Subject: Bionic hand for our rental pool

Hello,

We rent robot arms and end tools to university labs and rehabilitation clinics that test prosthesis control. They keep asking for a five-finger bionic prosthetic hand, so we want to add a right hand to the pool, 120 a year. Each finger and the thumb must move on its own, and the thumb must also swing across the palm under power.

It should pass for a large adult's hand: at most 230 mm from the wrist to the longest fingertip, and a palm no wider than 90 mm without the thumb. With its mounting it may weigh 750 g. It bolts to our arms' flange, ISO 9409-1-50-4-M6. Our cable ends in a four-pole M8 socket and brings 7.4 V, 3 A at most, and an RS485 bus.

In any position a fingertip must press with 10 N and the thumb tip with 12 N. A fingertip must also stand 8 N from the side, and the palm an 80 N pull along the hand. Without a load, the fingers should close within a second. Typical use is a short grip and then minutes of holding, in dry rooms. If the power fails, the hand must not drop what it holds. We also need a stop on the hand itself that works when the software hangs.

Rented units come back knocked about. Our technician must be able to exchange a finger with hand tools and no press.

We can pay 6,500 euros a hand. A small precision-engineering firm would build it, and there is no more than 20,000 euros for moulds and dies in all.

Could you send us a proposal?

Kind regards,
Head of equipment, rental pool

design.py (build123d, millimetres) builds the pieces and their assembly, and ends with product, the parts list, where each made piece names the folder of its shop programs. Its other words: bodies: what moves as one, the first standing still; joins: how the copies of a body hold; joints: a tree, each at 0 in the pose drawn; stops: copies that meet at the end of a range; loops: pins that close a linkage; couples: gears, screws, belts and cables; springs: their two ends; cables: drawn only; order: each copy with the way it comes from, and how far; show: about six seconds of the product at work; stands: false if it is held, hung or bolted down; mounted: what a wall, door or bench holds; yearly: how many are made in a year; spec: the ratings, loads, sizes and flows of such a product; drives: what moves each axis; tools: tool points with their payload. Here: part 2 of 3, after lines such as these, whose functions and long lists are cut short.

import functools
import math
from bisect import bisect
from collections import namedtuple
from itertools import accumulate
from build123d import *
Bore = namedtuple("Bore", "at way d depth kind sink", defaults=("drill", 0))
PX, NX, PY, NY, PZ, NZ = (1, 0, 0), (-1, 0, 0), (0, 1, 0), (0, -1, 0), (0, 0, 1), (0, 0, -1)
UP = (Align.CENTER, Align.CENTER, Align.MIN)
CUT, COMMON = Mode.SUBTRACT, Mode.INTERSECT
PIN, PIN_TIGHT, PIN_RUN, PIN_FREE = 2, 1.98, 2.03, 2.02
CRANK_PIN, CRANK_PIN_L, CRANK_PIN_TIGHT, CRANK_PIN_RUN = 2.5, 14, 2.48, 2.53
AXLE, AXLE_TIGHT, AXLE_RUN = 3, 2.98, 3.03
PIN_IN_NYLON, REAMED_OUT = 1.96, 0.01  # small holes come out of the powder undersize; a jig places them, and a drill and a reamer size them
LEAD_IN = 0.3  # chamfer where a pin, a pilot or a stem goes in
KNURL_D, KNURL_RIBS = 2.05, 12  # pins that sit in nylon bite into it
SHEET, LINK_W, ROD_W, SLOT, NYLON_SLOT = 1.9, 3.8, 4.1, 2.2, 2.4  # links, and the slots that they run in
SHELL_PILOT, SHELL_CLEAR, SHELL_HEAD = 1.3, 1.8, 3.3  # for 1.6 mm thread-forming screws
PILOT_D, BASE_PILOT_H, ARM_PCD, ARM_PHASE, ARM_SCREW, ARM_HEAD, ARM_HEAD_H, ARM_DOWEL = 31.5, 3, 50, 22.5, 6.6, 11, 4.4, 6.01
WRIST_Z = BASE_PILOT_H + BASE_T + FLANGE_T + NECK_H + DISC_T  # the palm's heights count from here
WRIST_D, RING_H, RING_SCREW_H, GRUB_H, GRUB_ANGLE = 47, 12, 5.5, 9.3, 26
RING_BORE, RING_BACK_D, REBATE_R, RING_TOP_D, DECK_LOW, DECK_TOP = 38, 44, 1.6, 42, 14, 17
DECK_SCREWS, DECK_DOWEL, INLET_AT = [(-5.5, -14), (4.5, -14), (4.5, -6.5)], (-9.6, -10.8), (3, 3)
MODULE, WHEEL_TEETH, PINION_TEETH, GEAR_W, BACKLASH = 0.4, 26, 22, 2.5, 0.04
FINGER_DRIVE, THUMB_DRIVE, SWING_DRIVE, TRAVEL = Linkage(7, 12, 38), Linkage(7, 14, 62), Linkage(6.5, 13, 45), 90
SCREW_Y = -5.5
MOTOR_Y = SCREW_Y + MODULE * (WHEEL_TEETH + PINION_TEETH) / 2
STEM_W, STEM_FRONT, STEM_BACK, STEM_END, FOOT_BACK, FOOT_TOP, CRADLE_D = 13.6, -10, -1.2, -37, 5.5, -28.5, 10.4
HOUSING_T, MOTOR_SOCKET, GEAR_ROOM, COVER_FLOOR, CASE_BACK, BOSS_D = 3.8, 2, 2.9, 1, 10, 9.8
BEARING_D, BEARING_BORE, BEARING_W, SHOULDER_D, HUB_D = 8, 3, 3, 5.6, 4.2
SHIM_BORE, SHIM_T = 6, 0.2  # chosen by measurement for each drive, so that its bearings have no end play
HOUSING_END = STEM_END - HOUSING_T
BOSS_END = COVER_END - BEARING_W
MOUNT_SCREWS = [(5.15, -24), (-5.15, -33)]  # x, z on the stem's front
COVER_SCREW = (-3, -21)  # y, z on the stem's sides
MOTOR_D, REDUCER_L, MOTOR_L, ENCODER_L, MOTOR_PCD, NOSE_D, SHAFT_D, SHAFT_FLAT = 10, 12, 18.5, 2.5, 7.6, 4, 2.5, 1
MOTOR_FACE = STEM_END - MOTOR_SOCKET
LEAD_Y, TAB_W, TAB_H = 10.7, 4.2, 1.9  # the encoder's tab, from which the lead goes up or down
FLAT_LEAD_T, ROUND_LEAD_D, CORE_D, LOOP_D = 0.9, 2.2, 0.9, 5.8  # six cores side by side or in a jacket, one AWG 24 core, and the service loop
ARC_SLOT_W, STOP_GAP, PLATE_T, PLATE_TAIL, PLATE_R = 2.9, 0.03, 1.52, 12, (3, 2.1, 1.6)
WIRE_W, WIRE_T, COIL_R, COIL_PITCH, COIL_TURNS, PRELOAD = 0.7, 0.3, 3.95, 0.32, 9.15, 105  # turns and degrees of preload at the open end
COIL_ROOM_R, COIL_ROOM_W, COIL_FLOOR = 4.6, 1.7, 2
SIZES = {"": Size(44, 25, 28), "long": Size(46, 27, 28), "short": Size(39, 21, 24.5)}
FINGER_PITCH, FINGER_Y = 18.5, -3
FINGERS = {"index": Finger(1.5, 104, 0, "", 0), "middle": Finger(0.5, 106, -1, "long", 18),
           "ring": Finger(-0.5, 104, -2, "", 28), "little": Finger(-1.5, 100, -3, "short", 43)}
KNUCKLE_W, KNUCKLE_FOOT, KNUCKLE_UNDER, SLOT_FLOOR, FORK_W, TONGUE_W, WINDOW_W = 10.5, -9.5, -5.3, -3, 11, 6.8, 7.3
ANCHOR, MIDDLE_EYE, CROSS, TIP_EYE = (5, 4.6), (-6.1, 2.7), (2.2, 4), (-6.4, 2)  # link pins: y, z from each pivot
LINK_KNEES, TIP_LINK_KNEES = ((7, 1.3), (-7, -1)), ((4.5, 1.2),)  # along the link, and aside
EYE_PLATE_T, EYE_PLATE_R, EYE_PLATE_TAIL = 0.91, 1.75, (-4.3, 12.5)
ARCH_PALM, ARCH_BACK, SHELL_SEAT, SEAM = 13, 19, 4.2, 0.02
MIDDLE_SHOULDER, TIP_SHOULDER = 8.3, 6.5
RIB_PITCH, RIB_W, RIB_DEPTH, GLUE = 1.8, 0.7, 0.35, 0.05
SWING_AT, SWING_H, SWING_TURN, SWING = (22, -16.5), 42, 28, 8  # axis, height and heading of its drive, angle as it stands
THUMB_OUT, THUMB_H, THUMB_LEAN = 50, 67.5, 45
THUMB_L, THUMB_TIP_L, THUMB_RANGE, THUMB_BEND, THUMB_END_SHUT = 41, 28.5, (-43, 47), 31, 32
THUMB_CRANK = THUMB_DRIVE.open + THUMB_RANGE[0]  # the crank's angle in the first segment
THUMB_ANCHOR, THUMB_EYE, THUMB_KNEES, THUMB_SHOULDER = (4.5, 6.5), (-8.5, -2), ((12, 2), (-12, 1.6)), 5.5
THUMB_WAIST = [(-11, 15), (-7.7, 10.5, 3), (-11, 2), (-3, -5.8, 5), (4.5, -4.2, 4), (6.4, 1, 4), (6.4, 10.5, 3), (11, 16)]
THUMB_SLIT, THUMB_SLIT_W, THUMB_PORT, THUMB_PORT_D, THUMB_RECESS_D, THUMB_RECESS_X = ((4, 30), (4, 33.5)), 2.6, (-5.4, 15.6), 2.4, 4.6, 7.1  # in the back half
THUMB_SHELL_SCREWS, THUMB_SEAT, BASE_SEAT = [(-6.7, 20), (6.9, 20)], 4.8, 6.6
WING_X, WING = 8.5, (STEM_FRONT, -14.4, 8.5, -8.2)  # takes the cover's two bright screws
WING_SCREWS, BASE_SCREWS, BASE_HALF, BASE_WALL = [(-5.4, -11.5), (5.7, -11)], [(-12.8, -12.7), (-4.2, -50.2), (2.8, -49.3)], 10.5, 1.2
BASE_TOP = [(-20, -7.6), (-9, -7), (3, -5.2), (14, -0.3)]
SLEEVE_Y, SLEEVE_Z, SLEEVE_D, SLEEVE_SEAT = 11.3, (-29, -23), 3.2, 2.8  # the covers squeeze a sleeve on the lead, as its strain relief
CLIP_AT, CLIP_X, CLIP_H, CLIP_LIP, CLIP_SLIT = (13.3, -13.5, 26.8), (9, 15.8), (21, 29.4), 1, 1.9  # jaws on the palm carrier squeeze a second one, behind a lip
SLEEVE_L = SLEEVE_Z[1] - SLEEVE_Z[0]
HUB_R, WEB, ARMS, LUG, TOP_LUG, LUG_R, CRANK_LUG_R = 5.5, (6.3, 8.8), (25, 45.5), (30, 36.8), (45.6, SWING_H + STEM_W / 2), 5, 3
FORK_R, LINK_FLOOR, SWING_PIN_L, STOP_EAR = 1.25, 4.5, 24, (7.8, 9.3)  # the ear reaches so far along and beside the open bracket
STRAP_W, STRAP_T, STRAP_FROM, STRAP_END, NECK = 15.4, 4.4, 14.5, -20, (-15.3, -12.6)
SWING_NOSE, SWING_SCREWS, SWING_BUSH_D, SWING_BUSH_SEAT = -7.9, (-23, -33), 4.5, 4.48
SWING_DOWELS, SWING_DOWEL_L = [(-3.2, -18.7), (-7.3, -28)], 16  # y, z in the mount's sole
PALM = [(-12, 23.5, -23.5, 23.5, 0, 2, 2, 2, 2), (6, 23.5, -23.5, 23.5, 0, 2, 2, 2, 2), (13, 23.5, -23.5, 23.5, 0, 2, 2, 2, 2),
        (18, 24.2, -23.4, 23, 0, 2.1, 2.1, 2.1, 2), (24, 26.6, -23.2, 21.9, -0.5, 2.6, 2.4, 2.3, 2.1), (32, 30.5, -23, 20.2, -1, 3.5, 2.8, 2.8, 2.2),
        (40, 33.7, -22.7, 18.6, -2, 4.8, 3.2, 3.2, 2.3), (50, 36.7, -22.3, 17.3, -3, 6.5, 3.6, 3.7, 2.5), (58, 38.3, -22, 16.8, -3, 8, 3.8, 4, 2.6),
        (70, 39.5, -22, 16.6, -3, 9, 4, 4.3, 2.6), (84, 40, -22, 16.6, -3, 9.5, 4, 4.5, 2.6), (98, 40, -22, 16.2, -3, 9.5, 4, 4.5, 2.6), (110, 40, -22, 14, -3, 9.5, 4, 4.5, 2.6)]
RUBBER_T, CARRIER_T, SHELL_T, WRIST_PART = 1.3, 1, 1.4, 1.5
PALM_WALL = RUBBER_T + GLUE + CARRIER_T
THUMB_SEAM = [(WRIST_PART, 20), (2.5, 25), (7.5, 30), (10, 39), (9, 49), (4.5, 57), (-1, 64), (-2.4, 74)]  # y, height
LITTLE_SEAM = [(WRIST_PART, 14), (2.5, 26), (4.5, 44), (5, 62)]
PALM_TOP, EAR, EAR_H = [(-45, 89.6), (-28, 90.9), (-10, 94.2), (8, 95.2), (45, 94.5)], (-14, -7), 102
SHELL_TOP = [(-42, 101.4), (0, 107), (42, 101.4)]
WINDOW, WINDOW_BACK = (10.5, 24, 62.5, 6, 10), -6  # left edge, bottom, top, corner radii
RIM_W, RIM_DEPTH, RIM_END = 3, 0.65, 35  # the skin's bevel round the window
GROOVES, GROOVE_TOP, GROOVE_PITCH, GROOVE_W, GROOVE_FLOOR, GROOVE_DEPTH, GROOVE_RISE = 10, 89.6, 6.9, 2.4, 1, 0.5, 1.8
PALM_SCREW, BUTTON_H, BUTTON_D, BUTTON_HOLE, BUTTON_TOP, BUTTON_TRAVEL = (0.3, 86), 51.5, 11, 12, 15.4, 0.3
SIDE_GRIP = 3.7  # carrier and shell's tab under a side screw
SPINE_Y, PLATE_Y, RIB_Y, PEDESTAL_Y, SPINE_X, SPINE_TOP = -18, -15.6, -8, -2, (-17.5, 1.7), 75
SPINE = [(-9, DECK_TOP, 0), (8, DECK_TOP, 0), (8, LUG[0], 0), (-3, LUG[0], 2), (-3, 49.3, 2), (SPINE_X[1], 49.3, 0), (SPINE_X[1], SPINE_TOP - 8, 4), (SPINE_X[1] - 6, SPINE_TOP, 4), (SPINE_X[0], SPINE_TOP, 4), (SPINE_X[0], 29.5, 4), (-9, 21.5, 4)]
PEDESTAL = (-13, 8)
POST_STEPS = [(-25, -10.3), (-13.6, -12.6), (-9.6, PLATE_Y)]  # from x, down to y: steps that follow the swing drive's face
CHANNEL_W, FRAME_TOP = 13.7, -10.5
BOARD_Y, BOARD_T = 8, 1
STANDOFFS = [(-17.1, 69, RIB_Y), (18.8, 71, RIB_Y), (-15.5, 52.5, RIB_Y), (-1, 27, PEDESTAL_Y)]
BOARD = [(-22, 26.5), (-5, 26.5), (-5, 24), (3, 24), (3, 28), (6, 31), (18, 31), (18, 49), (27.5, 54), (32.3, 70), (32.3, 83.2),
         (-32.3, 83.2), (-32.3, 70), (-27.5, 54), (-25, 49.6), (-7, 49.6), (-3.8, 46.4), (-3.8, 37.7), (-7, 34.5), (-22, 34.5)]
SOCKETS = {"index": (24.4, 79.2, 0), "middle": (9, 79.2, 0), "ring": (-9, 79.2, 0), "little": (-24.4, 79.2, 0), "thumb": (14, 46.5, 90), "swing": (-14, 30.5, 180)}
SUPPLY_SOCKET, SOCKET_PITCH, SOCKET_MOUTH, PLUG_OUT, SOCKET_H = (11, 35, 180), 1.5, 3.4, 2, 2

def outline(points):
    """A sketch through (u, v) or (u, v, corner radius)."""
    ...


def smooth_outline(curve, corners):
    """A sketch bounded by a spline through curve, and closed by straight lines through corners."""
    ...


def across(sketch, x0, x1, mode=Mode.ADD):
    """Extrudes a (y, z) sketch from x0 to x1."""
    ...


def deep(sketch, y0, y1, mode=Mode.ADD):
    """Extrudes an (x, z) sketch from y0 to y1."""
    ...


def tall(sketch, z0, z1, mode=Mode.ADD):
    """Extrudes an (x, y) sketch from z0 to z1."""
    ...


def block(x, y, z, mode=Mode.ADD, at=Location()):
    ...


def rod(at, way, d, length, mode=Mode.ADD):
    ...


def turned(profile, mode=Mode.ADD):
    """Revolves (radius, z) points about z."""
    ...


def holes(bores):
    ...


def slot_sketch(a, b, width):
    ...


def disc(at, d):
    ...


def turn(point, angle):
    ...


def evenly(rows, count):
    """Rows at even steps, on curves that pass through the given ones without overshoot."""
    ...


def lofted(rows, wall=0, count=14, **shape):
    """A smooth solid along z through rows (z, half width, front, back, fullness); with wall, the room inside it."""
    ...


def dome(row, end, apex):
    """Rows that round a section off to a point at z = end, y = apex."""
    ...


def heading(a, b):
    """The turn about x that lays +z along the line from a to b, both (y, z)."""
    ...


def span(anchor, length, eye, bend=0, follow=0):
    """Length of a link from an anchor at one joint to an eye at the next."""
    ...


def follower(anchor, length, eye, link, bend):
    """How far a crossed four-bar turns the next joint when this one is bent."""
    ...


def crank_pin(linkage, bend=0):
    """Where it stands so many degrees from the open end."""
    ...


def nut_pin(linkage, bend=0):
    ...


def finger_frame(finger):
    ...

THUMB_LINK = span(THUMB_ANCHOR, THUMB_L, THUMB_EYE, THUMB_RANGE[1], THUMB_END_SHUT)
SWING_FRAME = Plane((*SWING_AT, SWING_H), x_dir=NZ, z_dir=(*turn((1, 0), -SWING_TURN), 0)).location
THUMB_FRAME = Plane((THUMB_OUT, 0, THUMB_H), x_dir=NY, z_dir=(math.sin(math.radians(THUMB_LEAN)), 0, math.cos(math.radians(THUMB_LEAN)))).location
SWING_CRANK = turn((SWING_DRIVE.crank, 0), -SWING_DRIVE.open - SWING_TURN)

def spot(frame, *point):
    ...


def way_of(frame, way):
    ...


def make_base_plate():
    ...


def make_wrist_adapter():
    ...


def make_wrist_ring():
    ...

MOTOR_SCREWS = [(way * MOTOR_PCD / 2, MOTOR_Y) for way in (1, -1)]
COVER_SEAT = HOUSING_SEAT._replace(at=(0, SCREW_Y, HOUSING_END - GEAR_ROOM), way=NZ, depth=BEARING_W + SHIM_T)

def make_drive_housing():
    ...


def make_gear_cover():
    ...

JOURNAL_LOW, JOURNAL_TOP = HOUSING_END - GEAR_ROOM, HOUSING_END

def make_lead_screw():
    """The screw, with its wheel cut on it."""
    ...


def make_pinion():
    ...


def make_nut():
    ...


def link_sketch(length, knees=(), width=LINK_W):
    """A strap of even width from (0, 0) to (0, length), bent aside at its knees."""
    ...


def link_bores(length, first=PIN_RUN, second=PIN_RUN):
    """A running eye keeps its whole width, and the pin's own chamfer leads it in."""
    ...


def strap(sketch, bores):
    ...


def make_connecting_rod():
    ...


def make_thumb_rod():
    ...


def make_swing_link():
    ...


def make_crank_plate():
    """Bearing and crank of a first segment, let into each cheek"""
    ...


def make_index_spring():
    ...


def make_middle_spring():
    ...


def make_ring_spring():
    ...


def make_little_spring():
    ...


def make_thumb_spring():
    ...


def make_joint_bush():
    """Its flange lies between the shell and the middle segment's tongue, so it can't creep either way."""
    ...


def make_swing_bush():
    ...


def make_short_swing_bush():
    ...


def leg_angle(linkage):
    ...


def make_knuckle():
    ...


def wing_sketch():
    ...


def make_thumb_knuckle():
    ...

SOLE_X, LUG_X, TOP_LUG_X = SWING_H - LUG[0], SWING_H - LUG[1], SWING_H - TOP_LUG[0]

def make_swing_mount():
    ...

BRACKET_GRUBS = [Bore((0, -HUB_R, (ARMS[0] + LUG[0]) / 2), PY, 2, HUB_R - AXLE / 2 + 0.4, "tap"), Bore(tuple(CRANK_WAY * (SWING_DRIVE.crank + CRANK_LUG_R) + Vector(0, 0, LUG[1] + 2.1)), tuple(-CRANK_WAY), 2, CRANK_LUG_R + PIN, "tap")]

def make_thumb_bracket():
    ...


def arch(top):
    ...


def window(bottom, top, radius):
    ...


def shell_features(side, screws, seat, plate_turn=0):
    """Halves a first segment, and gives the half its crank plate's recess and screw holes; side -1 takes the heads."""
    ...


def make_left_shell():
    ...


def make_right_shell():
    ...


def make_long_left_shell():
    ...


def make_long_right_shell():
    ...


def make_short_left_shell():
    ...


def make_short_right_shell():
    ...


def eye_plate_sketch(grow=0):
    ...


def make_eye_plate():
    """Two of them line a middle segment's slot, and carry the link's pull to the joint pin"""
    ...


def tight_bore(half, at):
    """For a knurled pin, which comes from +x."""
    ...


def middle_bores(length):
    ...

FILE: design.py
def middle_segment(size):
    length = SIZES[size].middle
    with BuildPart() as part:
        add(lofted([(7, 7.15, -8.5, 5.3, 3.2), (length * 0.6, 6.7, -8.3, 5, 3.1), (length + 6, 7, -8.2, 4.8, 3.2)], count=7))
        across(outline([(8, MIDDLE_SHOULDER), (8, length + 5), (-5, length + 5, 4.5), (-9.6, length - 8), (-9.6, 10.2), (-1, MIDDLE_SHOULDER)]), -10, 10, COMMON)
        across(outline([(-2.2, -3.3, 3), (3, -2.6, 2.8), (2.6, 1.6, 1.5), (0.6, 3, 1), (0.6, 6, 1.5), (4.2, 8), (4.2, 11), (-7.9, 11), (-8.5, 5, 5), (-8.5, 1.2, 3)]), -TONGUE_W / 2, TONGUE_W / 2)
        deep(window(length - 8.2, length + 10, 2.4), -10, 0, CUT)
        deep(window(length - 5, length + 10, 1.5), -1, 10, CUT)
        block((-NYLON_SLOT / 2, NYLON_SLOT / 2), (-10, 10), (-5, 10.4), CUT)
        across(outline([(-5, 9), (-6.9, 13), (-6.9, length), (3.4, length), (3.9, 11), (3.9, 9)]), -NYLON_SLOT / 2 - 0.1, NYLON_SLOT / 2 + 0.1, CUT)  # the link's way
        pocket = SLOT / 2 + EYE_PLATE_T + GLUE
        across(eye_plate_sketch(0.1) + outline([(-1.5, -5), (5, -5), (5, 6.5), (-1.5, 6.5)]), -pocket, pocket, CUT)
        holes(middle_bores(length))
    return part.part


def make_middle_segment():
    return middle_segment("")


def make_long_middle_segment():
    return middle_segment("long")


def make_short_middle_segment():
    return middle_segment("short")


def tip_rows(kind):
    if kind == "thumb":
        return [(THUMB_SHOULDER, 7.9, -12.6, 4.4, 2.7), (11, 7.9, -12.6, 4.2, 2.6), (17, 7.4, -11.3, 3.3, 2.4), *dome((21, 6.5, -9.8, 2.4, 2.3), THUMB_TIP_L, -3)]
    length, half = SIZES[kind].tip, 6.8 if kind else 7.2
    return [(TIP_SHOULDER, half, -8.7, 5.3, 2.8), (length * 0.45, half - 0.2, -8.7, 5.2, 2.6), *dome((length - 8.5, half - 0.6, -7, 4.8, 2.4), length, -0.3)]


@functools.cache
def tip_body(kind, wall=0):
    rows = tip_rows(kind)
    return lofted([(z, half - wall, front + wall, back, n) for z, half, front, back, n in rows[:-3]] if wall else rows, count=16)


def pad_sketch(kind, gap=0):
    """All that lies on the palm side of the pad's seam."""
    foot, end, low, high = (THUMB_SHOULDER + 1.2, THUMB_TIP_L, -6, -3) if kind == "thumb" else (TIP_SHOULDER + 1.2, SIZES[kind].tip, -4.4, -1)
    return outline([(-25, foot - gap), (low + gap, foot - gap, 3.5 + gap), (high + gap, end + 1), (high + gap, end + 12), (-25, end + 12)])


def tip_bores(kind):
    return [Bore((TONGUE_W / 2, 0, 0), NX, PIN_FREE, TONGUE_W, "ream"), tight_bore(TONGUE_W / 2, THUMB_EYE if kind == "thumb" else TIP_EYE)]


def tip_core(kind, tongue, slot_top):
    with BuildPart() as part:
        add(tip_body(kind))
        across(pad_sketch(kind, GLUE), -10, 10, CUT)
        across(outline(tongue), -TONGUE_W / 2, TONGUE_W / 2)
        block((-NYLON_SLOT / 2, NYLON_SLOT / 2), (-15, 10), (-8, slot_top), CUT)
        holes(tip_bores(kind))
    return part.part


FINGER_TONGUE = [(-8.4, 0, 2), (-1, -3.4, 3), (3.4, -2.4, 2.8), (4.3, 7.2), (-7.9, 7.2)]
THUMB_TONGUE = [(-10.9, -4.6, 2.2), (3.3, -3.3, 3.1), (3.4, 6.2), (-11.6, 6.2)]


def make_fingertip():
    return tip_core("", FINGER_TONGUE, 4.8)


def make_short_fingertip():
    return tip_core("short", FINGER_TONGUE, 4.8)


def make_thumb_tip():
    return tip_core("thumb", THUMB_TONGUE, 2)


@functools.cache
def ribbed_tip(kind):
    """A tip's whole body with the grooves of its pad."""
    rows = tip_rows(kind)
    first, last = rows[0][0] + 4, rows[-1][0] - 3
    with BuildPart() as grooves:
        for k in range(int((last - first) / RIB_PITCH) + 1):
            z = first + k * RIB_PITCH
            edge = (-7.2 if kind == "thumb" else -5.2) + 0.1 * (z - first)
            block((-10, 10), (-20, edge), (z - RIB_W / 2, z + RIB_W / 2))
        add(tip_body(kind, RIB_DEPTH), mode=CUT)
    with BuildPart() as part:
        add(tip_body(kind))
        add(grooves.part, mode=CUT)
    return part.part


def pad(kind):
    with BuildPart() as part:
        add(ribbed_tip(kind))
        across(pad_sketch(kind), -10, 10, COMMON)
    return part.part


def make_finger_pad():
    return pad("")


def make_short_finger_pad():
    return pad("short")


def make_thumb_pad():
    return pad("thumb")


def first_link(size):
    """Outline and holes of the link from the knuckle to the middle segment."""
    length = span(ANCHOR, SIZES[size].first, MIDDLE_EYE)
    return link_sketch(length, LINK_KNEES), link_bores(length)


def tip_link(size):
    """Outline and holes of the link from the first segment to the tip."""
    length = span(CROSS, SIZES[size].middle, TIP_EYE)
    return link_sketch(length, TIP_LINK_KNEES), link_bores(length, first=PIN_TIGHT)


def thumb_link():
    return link_sketch(THUMB_LINK, THUMB_KNEES), link_bores(THUMB_LINK)


def make_knuckle_link():
    return strap(*first_link(""))


def make_long_knuckle_link():
    return strap(*first_link("long"))


def make_short_knuckle_link():
    return strap(*first_link("short"))


def make_tip_link():
    return strap(*tip_link(""))


def make_long_tip_link():
    return strap(*tip_link("long"))


def make_short_tip_link():
    return strap(*tip_link("short"))


def make_thumb_link():
    return strap(*thumb_link())


# ---------------------------------------------------------------- thumb
def thumb_bores(side):
    """The end joint's pin is tight in the front half, and the back half slips off it."""
    return [Bore((9, 0, THUMB_L), NX, PIN_IN_NYLON if side > 0 else PIN_FREE, 18, "ream")]


@functools.cache
def thumb_body():
    return lofted([(-6, 8.3, -9.8, 7.2, 8), (7, 8.3, -9.8, 7.3, 8), (15, 8.2, -9.7, 9.3, 4), (22, 8.1, -9.4, 9.8, 3.2), (34, 7.9, -9, 8.9, 3.2), (47, 7.7, -9.6, 6.6, 3.2)], count=12, bevelled=(True, True))


def thumb_shell(side):
    with BuildPart() as part:
        add(thumb_body())
        across(outline([*THUMB_WAIST, (11, THUMB_L - 7), (4.6, THUMB_L + 4.2, 3), (-2.6, THUMB_L + 4.2, 3), (-11, THUMB_L - 8)]), -10, 10, COMMON)
        deep(arch(ARCH_PALM + 2), -12, 12, CUT)
        deep(window(THUMB_L - 11.5, THUMB_L + 10, 2), -12, 0, CUT)
        deep(window(THUMB_L - 5, THUMB_L + 10, 1.5), -1, 12, CUT)
        across(outline([(-4.4, 13), (-4.4, 23), (-7, 27), (-7, THUMB_L - 4), (6, THUMB_L - 4), (6, 25), (4.6, 23), (4.6, 19.5), (6.6, 15), (6.6, 13)]), -3.4, 3.4, CUT)  # hollow
        holes(thumb_bores(side))
        if side < 0:
            across(slot_sketch(*THUMB_SLIT, THUMB_SLIT_W), -10, 0, CUT)
            across(disc(THUMB_PORT, THUMB_PORT_D), -10, 0, CUT)
            across(disc((0, THUMB_L), THUMB_RECESS_D), -10, -THUMB_RECESS_X, CUT)
        shell_features(side, THUMB_SHELL_SCREWS, THUMB_SEAT, FINGER_DRIVE.open - THUMB_CRANK)
    return part.part


def make_thumb_back_shell():
    return thumb_shell(-1)


def make_thumb_front_shell():
    return thumb_shell(1)


THUMB_BASE = [(-51.5, 8.6, -10.3, 9.4, 3.2), (-48.5, 9.8, -12.8, 11.2, 3.6), (-44, BASE_HALF, -15, 12.6, 4), (-36, BASE_HALF, -16.8, 13.5, 4.5), (-26, BASE_HALF, -17.1, 13.7, 4.5),
              (-17, BASE_HALF, -17, 13.6, 4.5), (-11, BASE_HALF, -15.6, 13.3, 4.5), (-6, BASE_HALF, -12, 13, 4.5), (1, BASE_HALF - 0.3, -6, 12.4, 4.5)]
BASE_END = [(-55, 3, -3.5, 2.5, 2.2), (-54.5, 5, -5.8, 5, 2.5), (-53.3, 7.1, -8.3, 7.4, 2.9)]


@functools.cache
def base_bodies():
    return lofted(BASE_END + THUMB_BASE, count=22, bevelled=(True, False)), lofted(THUMB_BASE, BASE_WALL, count=14, bevelled=(True, False))


def base_cover(side):
    outer, inner = base_bodies()
    below = lambda drop: outline([*[(y, z - drop) for y, z in BASE_TOP], (16, -drop), (16, -60), (-20, -60)])
    with BuildPart() as room:
        add(inner)
        across(below(BASE_WALL), -12, 12, COMMON)
        block((-12, 12), (STEM_FRONT, 9), (WING[3] + 0.1, 5), CUT)  # thicker under the first segment's cheeks
        block((-3, 3), (MOTOR_Y + MOTOR_D / 2 + 0.3, 15), (SLEEVE_Z[0] - 1, SLEEVE_Z[1] + 1), CUT)
        for y, z in BASE_SCREWS:
            rod((-12, y, z), PX, 4.4, 24, CUT)
        if side > 0:
            across(wing_sketch(), WING_X, 12, CUT)
    with BuildPart() as part:
        add(outer)
        across(below(0), -12, 12, COMMON)
        add(room.part, mode=CUT)
        block((-FORK_W / 2, FORK_W / 2), (STEM_FRONT - 0.3, 9.6), (-15, 5), CUT)  # the knuckle's opening
        across(disc((0, 0), 2 * (THUMB_DRIVE.crank + 3.3)) & outline([(-12, 5), (-12, -9), (0, -6.2), (7, -5), (9, 5)]), -8.6, 8.6, CUT)
        block((-HUB_R - 0.3, HUB_R + 0.3), (-25, -9.7), (-60, STEM_END + 2), CUT)  # the bracket's opening
        block((-STRAP_W / 2 - 0.3, STRAP_W / 2 + 0.3), (STEM_FRONT - STRAP_T - 0.4, -9), (STEM_END - 1.5, STRAP_END + 0.4), CUT)  # room for its strap
        block((0, WEB[1] + 0.3), (-HUB_R - 0.3, HUB_R + 0.3), (ARMS[0], THUMB_H), CUT, THUMB_FRAME.inverse())
        block((-STEM_W / 2 - 0.3, 0), (SCREW_Y - 1.4, SCREW_Y + 1.4), (KNUCKLE_FOOT, 0), CUT)  # room for the nut's pin
        rod((0, SLEEVE_Y, SLEEVE_Z[1]), NZ, SLEEVE_SEAT, SLEEVE_L, CUT)
        rod((0, SLEEVE_Y, SLEEVE_Z[1] + 1), NZ, ROUND_LEAD_D + 0.2, SLEEVE_L + 2, CUT)  # lips shut the sleeve in
        rod((0, SLEEVE_Y, STEM_END - 1), NZ, SLEEVE_SEAT, 16, CUT)  # the lead's way out
        block((-side * 20, side * SEAM), (-30, 30), (-70, 20), CUT)
        for y, z in BASE_SCREWS:
            if side > 0:
                rod((0, y, z), PX, SHELL_CLEAR, 12, CUT)
                rod((BASE_SEAT, y, z), PX, SHELL_HEAD, 12, CUT)
            else:
                rod((0, y, z), NX, SHELL_PILOT, 12.4 - BASE_SEAT, CUT)
        if side > 0:
            holes([Bore((BASE_HALF + 0.2, *p), NX, 2.2, 3, "flat", 5) for p in WING_SCREWS])
    return part.part


def make_thumb_front_cover():
    return base_cover(1)


def make_thumb_back_cover():
    return base_cover(-1)


# ---------------------------------------------------------------- palm
@functools.cache
def palm_body(wall=0):
    return lofted(PALM, wall, count=28)


@functools.cache
def behind_seam(gap=0):
    """All that lies on the back shell's side of the seam."""
    with BuildPart() as part:
        for seam, x in ((THUMB_SEAM, (0, 70)), (LITTLE_SEAM, (-70, 0))):
            curve = [(y + gap, h) for y, h in seam]
            across(smooth_outline(curve, [(curve[-1][0], 140), (50, 140), (50, -20), (curve[0][0], -20)]), *x)
    return part.part


def side_screws():
    """Seat of the head and way of the screw that holds each side of the covers to an outer stem."""
    out = []
    for name, way in (("index", 1), ("little", -1)):
        frame = finger_frame(FINGERS[name])
        reach = STEM_W / 2 + SIDE_GRIP
        out.append((spot(frame, way * reach, *COVER_SCREW), way_of(frame, (-way, 0, 0))))
    return out


@functools.cache
def palm_openings():
    """What is taken from both layers of the palm cover: the top between its ears, the thumb window, and the ends."""
    left, low, high, r_low, r_high = WINDOW
    with BuildPart() as top:
        deep(smooth_outline(PALM_TOP, [(45, 130), (-45, 130)]), -40, 30)
        across(outline([(-40, 80), (EAR[0] - 4, 80), (EAR[0], 92), (EAR[1], EAR_H, 4), (30, EAR_H), (30, 130), (-40, 130)]), -45, 45, COMMON)
    with BuildPart() as part:
        add(top.part)
        deep(outline([(left, low, r_low), (50, low), (50, high), (left, high, r_high)]), -40, WINDOW_BACK)
        block((-50, 50), (-40, 40), (-15, RING_H + 0.1))
    return part.part


def on_palm(x, h):
    """A plane square to the palm's front at x and height h: its x points outward, its y along the hand."""
    rows = list(evenly(PALM, 60))

    def front(x, h):
        a, b = next((a, b) for a, b in zip(rows, rows[1:]) if b[0] >= h)
        _, half, y, _, mid, nx, ny, *_ = (u + (v - u) * (h - a[0]) / (b[0] - a[0]) for u, v in zip(a, b))
        return Vector(x, mid + (y - mid) * (1 - abs(x / half) ** nx) ** (1 / ny), h)
    sideways, upward = front(x + 0.05, h) - front(x - 0.05, h), front(x, h + 0.05) - front(x, h - 0.05)
    return Plane(front(x, h), x_dir=sideways.cross(upward), z_dir=sideways)


def groove(h):
    """A groove with sloping flanks across the palm, which runs out at both ends."""
    half = next(a[1] + (b[1] - a[1]) * (h - a[0]) / (b[0] - a[0]) for a, b in zip(PALM, PALM[1:]) if b[0] >= h)
    x0, x1 = (16 if h == GROOVE_TOP else 2.5 if h > WINDOW[2] else 4.5) - half, (half - 2.5 if h > WINDOW[2] + RIM_W else WINDOW[0] - RIM_W - 0.5 + 4 * (h > WINDOW[2] - 4))
    flanks = outline([(-GROOVE_DEPTH, -GROOVE_FLOOR / 2), (GROOVE_DEPTH, GROOVE_FLOOR / 2 - GROOVE_W), (GROOVE_DEPTH, GROOVE_W - GROOVE_FLOOR / 2), (-GROOVE_DEPTH, GROOVE_FLOOR / 2)])
    xs = [x0 + (x1 - x0) * (1 - math.cos(math.pi * k / 16)) / 2 for k in range(17)]
    lifts = [GROOVE_DEPTH + 0.15, 0.5, 0.2, 0.03, *[0] * 9, 0.03, 0.2, 0.5, GROOVE_DEPTH + 0.15]
    return Solid.make_loft([on_palm(x, h - GROOVE_RISE * ((x - 5) / 40) ** 2) * Pos(lift, 0) * flanks.wire() for x, lift in zip(xs, lifts)])


def window_bevel():
    """It follows the window's rim, and runs out at both ends."""
    left, low, high, r_low, r_high = WINDOW
    with BuildLine() as rim:
        Line((RIM_END, high), (left + r_high, high))
        RadiusArc((left + r_high, high), (left, high - r_high), -r_high)
        Line((left, high - r_high), (left, low + r_low))
        RadiusArc((left, low + r_low), (left + r_low, low), -r_low)
    path, lifts, wedges = Wire(rim.edges()), [1, 0.55, 0.15, *[0] * 19, 0.15, 0.55, 1], []
    for k, lift in enumerate(lifts):
        at, out = path @ (k / (len(lifts) - 1)), (path % (k / (len(lifts) - 1))).cross(Vector(PZ))
        inner, outer = (on_palm(*tuple(at + out * RIM_W * share)[:2]).origin + Vector(0, RIM_DEPTH * (1 - share) - lift, 0) for share in (-0.2, 1.3))
        wedges.append(Wire.make_polygon([inner, outer, outer + Vector(0, -2, 0), inner + Vector(0, -3, 0)]))
    return Solid.make_loft(wedges)


@functools.cache
def grooved_palm():
    """The palm's whole body with its grooves, less the openings."""
    with BuildPart() as part:
        add(palm_body())
        add([groove(GROOVE_TOP - k * GROOVE_PITCH) for k in range(GROOVES)], mode=CUT)
        add(palm_openings(), mode=CUT)
        add(window_bevel(), mode=CUT)
        rod((PALM_SCREW[0], -30, PALM_SCREW[1]), PY, 3.5, 12, CUT)
        for at, way in side_screws():
            rod(Vector(at) + Vector(way) * 1.5, Vector(way) * -1, 3.6, 6, CUT)
    return part.part


def make_palm_skin():
    with BuildPart() as part:
        add(grooved_palm())
        add(palm_body(RUBBER_T), mode=CUT)
        add(behind_seam(), mode=CUT)
    return part.part


def make_palm_carrier():
    """The stiff layer under the rubber"""
    x, h = PALM_SCREW
    clip_x, clip_y, clip_h = CLIP_AT
    jaws = (clip_y - CLIP_LIP, clip_y + SLEEVE_L)
    with BuildPart() as room:
        add(palm_body(PALM_WALL))
        rod((x, PLATE_Y, h), NY, 6.5, 8, CUT)
        block(CLIP_X, (-30, jaws[0]), CLIP_H, CUT)
        for at, way in side_screws():
            rod(Vector(at) + Vector(way) * 1.6, Vector(way) * -1, 6, 5, CUT)
    with BuildPart() as part:
        add(palm_body(RUBBER_T + GLUE))
        add(room.part, mode=CUT)
        add(palm_openings(), mode=CUT)
        add(behind_seam(), mode=CUT)
        rod((x, PLATE_Y, h), NY, 1.8, 8, CUT)
        rod((x, PLATE_Y - 2, h), NY, 3.5, 8, CUT)
        for at, way in side_screws():
            rod(Vector(at) + Vector(way) * 3, Vector(way) * -1, 1.8, 6, CUT)
            rod(at, Vector(way) * -1, 3.6, 6, CUT)
        block(CLIP_X, jaws, CLIP_H)
        holes([Bore((clip_x, jaws[1], clip_h), NY, SLEEVE_SEAT, SLEEVE_L, "flat", SLEEVE_D + 0.2), Bore(CLIP_AT, NY, ROUND_LEAD_D + 0.2, CLIP_LIP, "flat")])
        block((clip_x, CLIP_X[1]), jaws, (clip_h - CLIP_SLIT / 2, clip_h + CLIP_SLIT / 2), CUT)
    return part.part


SHELL_SCREW_Y = RING_BACK_D / 2 + SHELL_T + 0.1


def make_back_shell():
    with BuildPart() as room:
        add(palm_body(SHELL_T))
        rod((0, BUTTON_TOP - 2, BUTTON_H), PY, BUTTON_HOLE + 2.4, 8, CUT)
    with BuildPart() as tabs:  # they lie between the palm cover and the outer stems
        for (name, side), (at, way), seam in zip((("index", 1), ("little", -1)), side_screws(), (THUMB_SEAM, LITTLE_SEAM)):
            frame = finger_frame(FINGERS[name])
            outside = abs(spot(frame.inverse(), *at)[0]) - 1.65
            y, z = COVER_SCREW
            block((side * (STEM_W / 2 + 0.05), side * outside), (y - 3, seam[-1][0] - FINGER_Y + 3), (z - 3.5, z + 3.5), at=frame)
            block((side * (STEM_W / 2 + 0.05), side * 14), (seam[-1][0] - FINGER_Y + 0.4, seam[-1][0] - FINGER_Y + 3), (z - 3.5, z + 3.5), at=frame)
            rod(at, way, 1.8, 6, CUT)
        add(palm_body(SHELL_T / 2), mode=COMMON)
    with BuildPart() as part:
        add(palm_body())
        add(room.part, mode=CUT)
        add(behind_seam(0.1), mode=COMMON)
        deep(smooth_outline(SHELL_TOP, [(42, 0.05), (-42, 0.05)]), -30, 30, COMMON)
        add(tabs.part)
        for way in (1, -1):  # clears the corners of the ring's rebate
            tall(outline([(way * (RING_BACK_D / 2 + 1.1), 0), (way * (RING_BACK_D / 2 + 1.1), WRIST_PART + 0.1), (way * (RING_BACK_D / 2 - 0.3), WRIST_PART + 2 * REBATE_R - 1), (way * (RING_BACK_D / 2 - 0.3), 0)]), -1, RING_H + 0.2, CUT)
        rod((0, 10, BUTTON_H), PY, BUTTON_HOLE, 10, CUT)
        holes([Bore((0, BUTTON_TOP + 3.5, BUTTON_H), NY, BUTTON_HOLE, 4, "flat", BUTTON_HOLE + 3.2), Bore((0, SHELL_SCREW_Y, RING_SCREW_H), NY, 2.2, 2, "flat", 4.6)])
    return part.part


PLUNGER_D, PLUNGER_H, SWITCH_H = 3.5, 1.5, 3.5


def make_button():
    with BuildPart() as part:
        rod((0, 0, 0), NZ, BUTTON_D, BUTTON_TOP - BOARD_Y - BOARD_T - SWITCH_H - 0.6)
        fillet(part.edges().filter_by(GeomType.CIRCLE).sort_by(Axis.Z)[-1], 0.6)
        with Locations((0, 0, 13.6)):
            Sphere(14, mode=CUT)  # finger dish
        rod((0, 0, BOARD_Y + BOARD_T + SWITCH_H + PLUNGER_H - BUTTON_TOP), NZ, PLUNGER_D + 0.1, 3, CUT)
    return part.part


def frame_mount(x, y, h):
    """The countersunk hole for a stem's screw: through the spine, or through the plate beside it."""
    face = SPINE_Y if SPINE_X[0] - 2.3 < x < SPINE_X[1] + 2.3 and h < SPINE_TOP + 2.3 else PLATE_Y
    return Bore((x, face, h), PY, 2.2, y - face, sink=4.6)

FRAME_MOUNTS = [frame_mount(*spot(finger_frame(f), x, STEM_FRONT, z)) for f in FINGERS.values() for x, z in MOUNT_SCREWS]
FRAME_FRONT = [*FRAME_MOUNTS, Bore((PALM_SCREW[0], PLATE_Y, PALM_SCREW[1]), PY, 1.6, RIB_Y - PLATE_Y, "tap")]
FRAME_BACK = [Bore((x, y, h), NY, 2, 4.8, "tap") for x, h, y in STANDOFFS]
SOLE_SPOTS = [spot(SWING_FRAME, SOLE_X, SCREW_Y, z)[:2] for z in SWING_SCREWS]
SOLE_DOWELS = [spot(SWING_FRAME, SOLE_X, *p)[:2] for p in SWING_DOWELS]
SOLE_SEAT = LUG[0] - 3.5
FRAME_UNDER = [*(Bore((*p, DECK_TOP), PZ, 3, 6.5, "tap") for p in DECK_SCREWS), Bore((*DECK_DOWEL, DECK_TOP), PZ, PIN_TIGHT, 3.6, "ream", PIN + 2 * LEAD_IN),
               *(Bore((*p, DECK_TOP), PZ, PIN_FREE, LUG[0] - DECK_TOP, "ream", PIN + 2 * LEAD_IN) for p in SOLE_DOWELS),
               *(Bore((*p, DECK_TOP), PZ, 2.2, LUG[0] - DECK_TOP) for p in SOLE_SPOTS), *(Bore((*p, DECK_TOP), PZ, 4.2, SOLE_SEAT - DECK_TOP, "flat") for p in SOLE_SPOTS)]


def frame_sketch():
    """The frame from the palm side, behind its spine."""
    corner = lambda name, x, z, radius=0: (*spot(finger_frame(FINGERS[name]), x, 0, z)[::2], radius)
    low, wall, edge = STEM_END + 0.1, CHANNEL_W / 2, STEM_W / 2 + 1
    return outline([(PEDESTAL[0], DECK_TOP), *SPINE[1:5], (corner("middle", -wall, low - 20)[0], SPINE[4][1]), corner("middle", -wall, low, 1.7), corner("middle", wall, low, 1.7), corner("index", -wall - 2, low),
                    corner("index", edge, low, 1), corner("index", edge, FRAME_TOP, 2), corner("middle", 0, FRAME_TOP), corner("ring", 0, FRAME_TOP), corner("little", 0, FRAME_TOP + 0.5, 20),
                    corner("little", -edge, FRAME_TOP, 2), corner("little", -edge, low, 1), corner("little", wall, low, 1.7), corner("little", wall, low - 14, 20), SPINE[9], (PEDESTAL[0], 24.5, 4)])


def channel_sketch(finger, z0, z1, radius):
    frame = finger_frame(finger)
    return outline([(*spot(frame, x * CHANNEL_W / 2, 0, z)[::2], radius) for x, z in ((-1, z0), (1, z0), (1, z1), (-1, z1))])


def make_palm_frame():
    with BuildPart() as part:
        deep(frame_sketch(), PLATE_Y, RIB_Y)
        block((PEDESTAL[0], PEDESTAL[1]), (RIB_Y, PEDESTAL_Y), (DECK_TOP, LUG[0]))
        for x, floor in POST_STEPS:
            deep(outline([(x, LUG[0], 1.7), (15, LUG[0]), (15, SPINE[4][1]), (x, SPINE[4][1], 1.7)]), floor, 0, CUT)
        for finger in FINGERS.values():
            deep(channel_sketch(finger, STEM_END - 5, 5, 0), FINGER_Y + STEM_FRONT, 0, CUT)
            mouth = [(CHANNEL_W / 2 + out, RIB_Y - FINGER_Y - LEAD_IN + out) for out in (-LEAD_IN, 2 * LEAD_IN)]
            extrude(finger_frame(finger) * Pos(0, 0, STEM_END) * outline([*mouth, *((-x, y) for x, y in mouth[::-1])]), FRAME_TOP - STEM_END + 2, dir=way_of(finger_frame(finger), PZ), mode=CUT)
        deep(channel_sketch(FINGERS["ring"], BOSS_END - 0.6, STEM_END + 0.1, 1.7), PLATE_Y, 0, CUT)  # room for that drive's gears
        for name, way in (("index", 1), ("little", -1)):
            block((0, way * 15), (STEM_FRONT, 0), (BOSS_END, 5), CUT, finger_frame(FINGERS[name]))
        deep(outline(SPINE), SPINE_Y, PLATE_Y)
        holes(FRAME_FRONT + FRAME_BACK + FRAME_UNDER)
    return part.part


def make_main_board():
    """Seen from the back of the hand, so that its x runs away from the thumb"""
    with BuildPart() as part:
        tall(outline([(-x, h, 0.8) for x, h in BOARD]), 0, BOARD_T)
        holes([Bore((-x, h, BOARD_T), NZ, 2.2, BOARD_T, "flat") for x, h, y in STANDOFFS])
    return part.part


# ---------------------------------------------------------------- bought parts
def socket_hex(z, across_flats, depth):
    with BuildSketch() as sketch:
        RegularPolygon(across_flats / 2, 6, major_radius=False)
    tall(sketch.sketch, z - depth, z, CUT)


def cross_recess(z, width):
    for x, y in ((width / 2, width / 8), (width / 8, width / 2)):
        block((-x, x), (-y, y), (z - width * 0.4, z), CUT)


def shank(d, length):
    return [(d / 2, 0.12 * d - length), (0.38 * d, -length), (0, -length)]


def cap_screw(d, length):
    head, key = {1.6: (3, 1.5), 2: (3.8, 1.5), 2.5: (4.5, 2), 3: (5.5, 2.5)}[d]
    with BuildPart() as part:
        turned([(0, d), (head / 2 - 0.1 * d, d), (head / 2, 0.9 * d), (head / 2, 0), (d / 2, 0), *shank(d, length)])
        socket_hex(d, key, 0.55 * d)
    return part.part


def countersunk_screw(d, length):
    head, key = {1.4: (2.6, 0.9), 2: (4.48, 1.3), 2.5: (5.6, 1.5)}[d]
    with BuildPart() as part:
        turned([(0, 0), (head / 2, 0), (d / 2, (d - head) / 2), *shank(d, length)])
        socket_hex(0, key, 0.44 * d)
    return part.part


def pan_screw(d, length, tapping=False):
    head, height = (1.9 if tapping else 2) * d, 0.8 * d
    with BuildPart() as part:
        tip = [(d / 2, 0.8 * d - length), (0.1 * d, -length), (0, -length)] if tapping else shank(d, length)
        turned([(0, height), (0.33 * head, height), (head / 2, 0.5 * height), (head / 2, 0), (d / 2, 0), *tip])
        cross_recess(height, d)
    return part.part


def grub_screw(d, length):
    with BuildPart() as part:
        turned([(0, 0), (d / 2, 0), *shank(d, length)])
        socket_hex(0, d / 2, d / 2)
    return part.part


def dowel(d, length):
    with BuildPart() as part:
        Cylinder(d / 2, length, align=UP)
        chamfer(part.edges().filter_by(GeomType.CIRCLE), d / 10)
    return part.part


def knurled_pin(length, z0, z1):
    with BuildPart() as part:
        add(dowel(PIN, length))
        tall(outline([turn(((KNURL_D if k % 2 else PIN - 0.1) / 2, 0), 180 * k / KNURL_RIBS) for k in range(2 * KNURL_RIBS)]), z0, z1)
    return part.part


def make_shim():
    with BuildPart() as part:
        tall(disc((0, 0), BEARING_D - 0.1) - disc((0, 0), SHIM_BORE), 0, SHIM_T)
    return part.part


def ring(outer, inner, length):
    with BuildPart() as part:
        Cylinder(outer / 2, length, align=UP)
        Cylinder(inner / 2, length, align=UP, mode=CUT)
        chamfer(part.edges().filter_by(GeomType.CIRCLE), 0.1)
    return part.part


def standoff(length):
    """M2, male below and female above."""
    with BuildPart() as part:
        with BuildSketch():
            RegularPolygon(1.5, 6, major_radius=False)
        extrude(amount=length)
        rod((0, 0, 0), NZ, 2, 3)
        rod((0, 0, length), NZ, 2, 5, CUT)
    return part.part


# The gearmotor stands on its face, z = 0
MOTOR_BACK, ROTOR_SHAFT, ROTOR_D, OUTPUT_L = REDUCER_L + MOTOR_L, 1.2, 4.6, 4.5


def make_reducer():
    with BuildPart() as part:
        turned([(SHAFT_D / 2 + 0.03, -1), (NOSE_D / 2, -1), (NOSE_D / 2, 0), (MOTOR_D / 2, 0), (MOTOR_D / 2, REDUCER_L), (4.2, REDUCER_L), (4.2, 3.4), (SHAFT_D / 2 + 0.03, 3.4)])
        for x, y in MOTOR_SCREWS:
            rod((x, 0, 0), PZ, 1.4, 3, CUT)
    return part.part


def make_reducer_output():
    """Shaft and planet carriers."""
    with BuildPart() as part:
        turned([(0, -OUTPUT_L), (SHAFT_D / 2 - 0.2, -OUTPUT_L), (SHAFT_D / 2, 0.2 - OUTPUT_L), (SHAFT_D / 2, 3.45), (4, 3.45), (4, REDUCER_L - 0.3), (1.4, REDUCER_L - 0.3), (1.4, REDUCER_L - 3.3), (0, REDUCER_L - 3.3)])
        block((SHAFT_FLAT, 2), (-2, 2), (-OUTPUT_L, -1.8), CUT)
    return part.part


def make_motor_stator():
    with BuildPart() as part:
        bore, gap = ROTOR_SHAFT / 2 + 0.02, ROTOR_D / 2 + 0.25
        turned([(bore, REDUCER_L), (MOTOR_D / 2, REDUCER_L), (MOTOR_D / 2, MOTOR_BACK), (bore, MOTOR_BACK), (bore, MOTOR_BACK - 2), (gap, MOTOR_BACK - 2), (gap, REDUCER_L + 2), (bore, REDUCER_L + 2)])
    return part.part


def make_motor_rotor():
    """Sun pinion, shaft, magnet, and the encoder's magnet on its tail."""
    with BuildPart() as part:
        rod((0, 0, REDUCER_L - 3), PZ, ROTOR_SHAFT, MOTOR_L + 3.2)
        rod((0, 0, REDUCER_L - 3), PZ, 2.6, 2.6)
        rod((0, 0, REDUCER_L + 2.05), PZ, ROTOR_D, MOTOR_L - 4.1)
        rod((0, 0, MOTOR_BACK + 0.2), PZ, 4, 1)
    return part.part


def make_encoder():
    with BuildPart() as part:
        rod((0, 0, MOTOR_BACK), PZ, MOTOR_D, ENCODER_L)
        chamfer(part.edges().sort_by(Axis.Z)[-1], 0.8)
        block((-TAB_W / 2, TAB_W / 2), (0, LEAD_Y - MOTOR_Y + ROUND_LEAD_D / 2), (MOTOR_BACK, MOTOR_BACK + TAB_H))
        rod((0, 0, MOTOR_BACK), PZ, 7, 1.6, CUT)
    return part.part


def board_socket(poles):
    """Molex Pico-Lock 1.5 mm, lying on the board with its mouth toward +y."""
    half = (poles - 1) * SOCKET_PITCH / 2
    with BuildPart() as part:
        block((-half - 2.65, half + 2.65), (-2.8, SOCKET_MOUTH), (0, SOCKET_H))
        block((-half - 1.2, half + 1.2), (-1.2, SOCKET_MOUTH), (0.3, SOCKET_H - 0.3), CUT)
        block((half, half + 1.2), (-1.2, SOCKET_MOUTH), (0.3, 0.7))  # key
    return part.part


def board_plug(poles):
    half = (poles - 1) * SOCKET_PITCH / 2
    with BuildPart() as part:
        block((-half - 1.2, half + 1.2), (-1.2, SOCKET_MOUTH), (0.3, SOCKET_H - 0.3))
        block((half, half + 1.2), (-1.2, SOCKET_MOUTH), (0.3, 0.7), CUT)
        block((-half - 2, half + 2), (SOCKET_MOUTH, SOCKET_MOUTH + PLUG_OUT), (0.1, SOCKET_H))
    return part.part


def make_switch():
    with BuildPart() as part:
        Box(6, 6, SWITCH_H, align=UP)
        rod((0, 0, SWITCH_H - 2.2 - BUTTON_TRAVEL), PZ, PLUNGER_D + 0.7, 1.4 + BUTTON_TRAVEL, CUT)
        rod((0, 0, SWITCH_H - 1), PZ, PLUNGER_D + 0.1, 1, CUT)
    return part.part


def make_switch_plunger():
    with BuildPart() as part:
        rod((0, 0, SWITCH_H - 2.2), PZ, PLUNGER_D + 0.6, 1.4)
        rod((0, 0, SWITCH_H - 1), PZ, PLUNGER_D, PLUNGER_H + 1)
    return part.part


def make_inlet():
    """M8 panel plug, four poles, IEC 61076-2-104; z = 0 bears under the deck."""
    with BuildPart() as part:
        with BuildSketch():
            RegularPolygon(5, 6)
        extrude(amount=-2.5)
        rod((0, 0, 0), PZ, 8, DECK_TOP - DECK_LOW + 1)
        rod((0, 0, -2.5), NZ, 8, 7)
        rod((0, 0, -3), NZ, 5.8, 7, CUT)
        for at in ((-1.7, 0.5), (1.7, 0.5), (-1.1, -1.4), (1.1, -1.4)):
            rod((*at, -3), NZ, 1, 5)
    return part.part


# ---------------------------------------------------------------- where everything stands
HAND = Pos(0, 0, WRIST_Z)
ALONG_X = Rot(0, 90, 0)
THUMB_SWUNG = HAND * Pos(*SWING_AT) * Rot(0, 0, -SWING)
BOARD_AT = HAND * Plane((0, BOARD_Y, 0), x_dir=NX, z_dir=PY).location
SWITCH_AT = BOARD_AT * Pos(0, BUTTON_H, BOARD_T)
# Each drive: its frame, its linkage, how far from the open end it stands, and the body that carries it
Drive = namedtuple("Drive", "frame linkage bend on")
DRIVES = {**{name: Drive(HAND * finger_frame(f), FINGER_DRIVE, f.flex, "palm") for name, f in FINGERS.items()},
          "thumb": Drive(THUMB_SWUNG * THUMB_FRAME, THUMB_DRIVE, THUMB_BEND - THUMB_RANGE[0], "swing"),
          "swing": Drive(HAND * SWING_FRAME, SWING_DRIVE, SWING, "palm")}
DIGITS = [*FINGERS, "thumb"]


def between(frame, a, b):
    """Lays a link from a to b, both (y, z) in that frame."""
    return frame * Pos(0, *a) * Rot(heading(a, b), 0, 0)


def pinned(frame, point, length):
    """Centres a pin across that frame at (y, z)."""
    return frame * Pos(-length / 2, *point) * ALONG_X


def driven(frame, at, way, sunk=0):
    """Seats a screw that is driven that way."""
    return frame * Plane(Vector(at) + Vector(way) * sunk, z_dir=Vector(way) * -1).location


def seated(frame, bore, head):
    return driven(frame, bore.at, bore.way, (bore.sink - head) / 2)


def beyond_joint(length, eye, angle):
    y, z = turn(eye, angle)
    return y, z + length


def finger_angles(size, flex):
    first, middle, _ = SIZES[size]
    second = follower(ANCHOR, first, MIDDLE_EYE, span(ANCHOR, first, MIDDLE_EYE), flex)
    return second, follower(CROSS, middle, TIP_EYE, span(CROSS, middle, TIP_EYE), second)


def thumb_end(bend):
    return follower(THUMB_ANCHOR, THUMB_L, THUMB_EYE, THUMB_LINK, bend)


Pose = namedtuple("Pose", "first middle tip link tip_link")


def finger_pose(name):
    finger = FINGERS[name]
    size, (second, third) = SIZES[finger.size], finger_angles(finger.size, finger.flex)
    first = DRIVES[name].frame * Rot(finger.flex, 0, 0)
    middle = first * Pos(0, 0, size.first) * Rot(second, 0, 0)
    return Pose(first, middle, middle * Pos(0, 0, size.middle) * Rot(third, 0, 0), between(first, turn(ANCHOR, -finger.flex), beyond_joint(size.first, MIDDLE_EYE, second)),
                between(middle, turn(CROSS, -second), beyond_joint(size.middle, TIP_EYE, third)))


THUMB_BASE_AT = DRIVES["thumb"].frame
THUMB_FIRST = THUMB_BASE_AT * Rot(THUMB_BEND, 0, 0)
THUMB = Pose(THUMB_FIRST, None, THUMB_FIRST * Pos(0, 0, THUMB_L) * Rot(thumb_end(THUMB_BEND), 0, 0),
             between(THUMB_FIRST, turn(THUMB_ANCHOR, -THUMB_BEND), beyond_joint(THUMB_L, THUMB_EYE, thumb_end(THUMB_BEND))), None)
POSES = {name: finger_pose(name) for name in FINGERS}


def spring_at(digit):
    return DRIVES[digit].frame * Plane.YZ.offset(COIL_FLOOR + WIRE_T / 2).location * Rot(0, 0, leg_angle(DRIVES[digit].linkage))


def socket_at(x, h, facing):
    return BOARD_AT * Pos(-x, h, BOARD_T) * Rot(0, 0, facing)


if __name__ == "__main__":
    def placed(piece, places):
        return [place * piece for place in places]

    drives, fingers = list(DRIVES.values()), list(POSES.values())
    index, middle, ring_finger, little = fingers
    motors = [d.frame * Pos(0, MOTOR_Y, MOTOR_FACE) for d in drives]
    nut_pins, crank_pins = ([pin(d.linkage, d.bend) for d in drives] for pin in (nut_pin, crank_pin))
    rods = [between(d.frame, *ends) for d, *ends in zip(drives, nut_pins, crank_pins)]
    bearings = [d.frame * Pos(0, SCREW_Y, z) for d in drives for z in (HOUSING_END, HOUSING_END - GEAR_ROOM - BEARING_W)]
    cranks = [d.frame * Rot(FINGER_DRIVE.open - d.linkage.open + d.bend, 0, 0) for d in drives[:5]]
    sockets = [socket_at(*SOCKETS[name]) for name in DRIVES]
    first_lengths = [SIZES[f.size].first for f in FINGERS.values()]
    spine_mounts = [b for b in FRAME_MOUNTS if b.at[1] == SPINE_Y]
    plate_mounts = [b for b in FRAME_MOUNTS if b.at[1] == PLATE_Y]
    assembly = Compound(children=[
        Pos(0, 0, BASE_PILOT_H) * make_base_plate(),  # Base plate-1
        HAND * make_wrist_adapter(),  # Wrist adapter-1
        HAND * make_wrist_ring(),  # Wrist ring-1
        HAND * make_palm_frame(),  # Palm frame-1
        HAND * make_palm_carrier(),  # Palm carrier-1
        HAND * make_palm_skin(),  # Palm skin-1
        HAND * make_back_shell(),  # Back shell-1
        BOARD_AT * make_main_board(),  # Main board-1
        SWITCH_AT * make_switch(),  # Switch-1
        SWITCH_AT * make_switch_plunger(),  # Switch plunger-1
        BOARD_AT * Pos(0, BUTTON_H, BUTTON_TOP - BOARD_Y) * make_button(),  # Button-1
        HAND * Pos(*INLET_AT, DECK_LOW) * make_inlet(),  # Inlet-1
        socket_at(*SUPPLY_SOCKET) * board_socket(4),  # Supply socket-1
        socket_at(*SUPPLY_SOCKET) * board_plug(4),  # Supply plug-1
        *placed(board_socket(6), sockets),  # Motor socket
        *placed(board_plug(6), sockets),  # Motor plug
        *placed(make_knuckle(), [d.frame for d in drives[:4]]),  # Knuckle
        THUMB_BASE_AT * make_thumb_knuckle(),  # Thumb knuckle-1
        DRIVES["swing"].frame * make_swing_mount(),  # Swing mount-1
        *placed(make_drive_housing(), [d.frame for d in drives]),  # Drive housing
        *placed(make_gear_cover(), [d.frame for d in drives]),  # Gear cover
        *placed(make_reducer(), motors),  # Reducer
        *placed(make_reducer_output(), motors),  # Reducer output
        *placed(make_motor_stator(), motors),  # Motor stator
        *placed(make_motor_rotor(), motors),  # Motor rotor
        *placed(make_encoder(), motors),  # Encoder
        *placed(make_pinion(), [d.frame * Pos(0, MOTOR_Y) for d in drives]),  # Pinion
        *placed(make_lead_screw(), [d.frame * Pos(0, SCREW_Y) * Rot(0, 0, 180 / WHEEL_TEETH) for d in drives]),  # Lead screw
        *placed(ring(4.9, BEARING_BORE, BEARING_W), bearings),  # Bearing inner ring
        *placed(ring(BEARING_D, 5, BEARING_W), bearings),  # Bearing outer ring
        *placed(make_shim(), [d.frame * Pos(0, SCREW_Y, JOURNAL_LOW - COVER_SEAT.depth) for d in drives]),  # Bearing shim
        *placed(make_nut(), [d.frame * Pos(0, *p) for d, p in zip(drives, nut_pins)]),  # Nut
        *placed(make_connecting_rod(), rods[:4]),  # Connecting rod
        rods[4] * make_thumb_rod(),  # Thumb rod-1
        rods[5] * make_swing_link(),  # Swing link-1
        *placed(make_crank_plate(), [c * Pos(way * (FORK_W + PLATE_T) / 2, 0) for c in cranks for way in (-1, 1)]),  # Crank plate
        spring_at("index") * make_index_spring(),  # Index spring-1
        spring_at("middle") * make_middle_spring(),  # Middle spring-1
        spring_at("ring") * make_ring_spring(),  # Ring spring-1
        spring_at("little") * make_little_spring(),  # Little spring-1
        spring_at("thumb") * make_thumb_spring(),  # Thumb spring-1
        *placed(make_left_shell(), [index.first, ring_finger.first]),  # Left shell
        *placed(make_right_shell(), [index.first, ring_finger.first]),  # Right shell
        middle.first * make_long_left_shell(),  # Long left shell-1
        middle.first * make_long_right_shell(),  # Long right shell-1
        little.first * make_short_left_shell(),  # Short left shell-1
        little.first * make_short_right_shell(),  # Short right shell-1
        *placed(make_middle_segment(), [index.middle, ring_finger.middle]),  # Middle segment
        middle.middle * make_long_middle_segment(),  # Long middle segment-1
        little.middle * make_short_middle_segment(),  # Short middle segment-1
        *placed(make_eye_plate(), [f.middle * Pos(way * (SLOT + EYE_PLATE_T) / 2, 0) for f in fingers for way in (-1, 1)]),  # Eye plate
        *placed(make_fingertip(), [f.tip for f in fingers[:3]]),  # Fingertip
        little.tip * make_short_fingertip(),  # Short fingertip-1
        *placed(make_finger_pad(), [f.tip for f in fingers[:3]]),  # Finger pad
        little.tip * make_short_finger_pad(),  # Short finger pad-1
        *placed(make_knuckle_link(), [index.link, ring_finger.link]),  # Knuckle link
        middle.link * make_long_knuckle_link(),  # Long knuckle link-1
        little.link * make_short_knuckle_link(),  # Short knuckle link-1
        *placed(make_tip_link(), [index.tip_link, ring_finger.tip_link]),  # Tip link
        middle.tip_link * make_long_tip_link(),  # Long tip link-1
        little.tip_link * make_short_tip_link(),  # Short tip link-1
        *placed(make_joint_bush(), [f.middle * Pos(way * WINDOW_W / 2, 0) * Rot(0, way * 90, 0) for f in fingers for way in (-1, 1)]),  # Joint bush
        THUMB_SWUNG * make_thumb_bracket(),  # Thumb bracket-1
        HAND * Pos(*SWING_AT, LUG[0]) * make_swing_bush(),  # Swing bush-1
        HAND * Pos(*SWING_AT, TOP_LUG[1]) * Rot(180, 0, 0) * make_short_swing_bush(),  # Short swing bush-1
        THUMB_BASE_AT * make_thumb_front_cover(),  # Thumb front cover-1
        THUMB_BASE_AT * make_thumb_back_cover(),  # Thumb back cover-1
        *placed(ring(SLEEVE_D, ROUND_LEAD_D, SLEEVE_L), [THUMB_BASE_AT * Pos(0, SLEEVE_Y, SLEEVE_Z[0]), HAND * Plane(CLIP_AT, z_dir=PY).location]),  # Lead sleeve
        THUMB.first * make_thumb_front_shell(),  # Thumb front shell-1
        THUMB.first * make_thumb_back_shell(),  # Thumb back shell-1
        THUMB.tip * make_thumb_tip(),  # Thumb tip-1
        THUMB.tip * make_thumb_pad(),  # Thumb pad-1
        THUMB.link * make_thumb_link(),  # Thumb link-1
        *placed(dowel(AXLE, 16), [pinned(d.frame, (0, 0), 16) for d in drives[:5]]),  # Knuckle pin
        *placed(dowel(PIN, 10), [pinned(d.frame, a, 10) for d, a in zip(drives, [ANCHOR] * 4 + [THUMB_ANCHOR])]),  # Anchor pin
        *placed(dowel(PIN, 10), [pinned(d.frame * Pos(5 - STEM_W / 2 + 0.1, 0), p, 10) for d, p in zip(drives, nut_pins)]),  # Nut pin
        *placed(dowel(CRANK_PIN, CRANK_PIN_L), [pinned(d.frame, p, CRANK_PIN_L) for d, p in zip(drives[:5], crank_pins)]),  # Crank pin
        *placed(knurled_pin(14, 4, 10), [pinned(f.middle, (0, 0), 14) for f in fingers]),  # Joint pin
        pinned(THUMB.tip, (0, 0), 14) * knurled_pin(14, 11, 13.5),  # Thumb pin-1
        *placed(dowel(PIN, 12), [pinned(f.tip_link, (0, 0), 12) for f in fingers]),  # Cross pin
        *placed(knurled_pin(12, 9.8, 11.7), [pinned(f.tip, (0, 0), 12) for f in fingers]),  # End pin
        *placed(knurled_pin(6, 4.3, 5.7), [*(pinned(at, eye, 6) for f in fingers for at, eye in ((f.middle, MIDDLE_EYE), (f.tip, TIP_EYE))), pinned(THUMB.tip, THUMB_EYE, 6)]),  # Link pin
        THUMB_SWUNG * Pos(0, 0, ARMS[0]) * dowel(AXLE, SWING_PIN_L),  # Swing pin-1
        THUMB_SWUNG * Pos(*SWING_CRANK, ARMS[1] - 8) * dowel(PIN, 8),  # Swing crank pin-1
        *placed(grub_screw(2, 2), [driven(THUMB_SWUNG, b.at, b.way, wall - 2) for b, wall in zip(BRACKET_GRUBS, (HUB_R - AXLE / 2, CRANK_LUG_R - PIN / 2))]),  # Pin grub screw
        HAND * Pos(*DECK_DOWEL, DECK_TOP - 3) * dowel(PIN, 6),  # Frame dowel-1
        *placed(dowel(PIN, SWING_DOWEL_L), [HAND * Pos(*p, DECK_TOP + 0.2) for p in SOLE_DOWELS]),  # Swing mount dowel
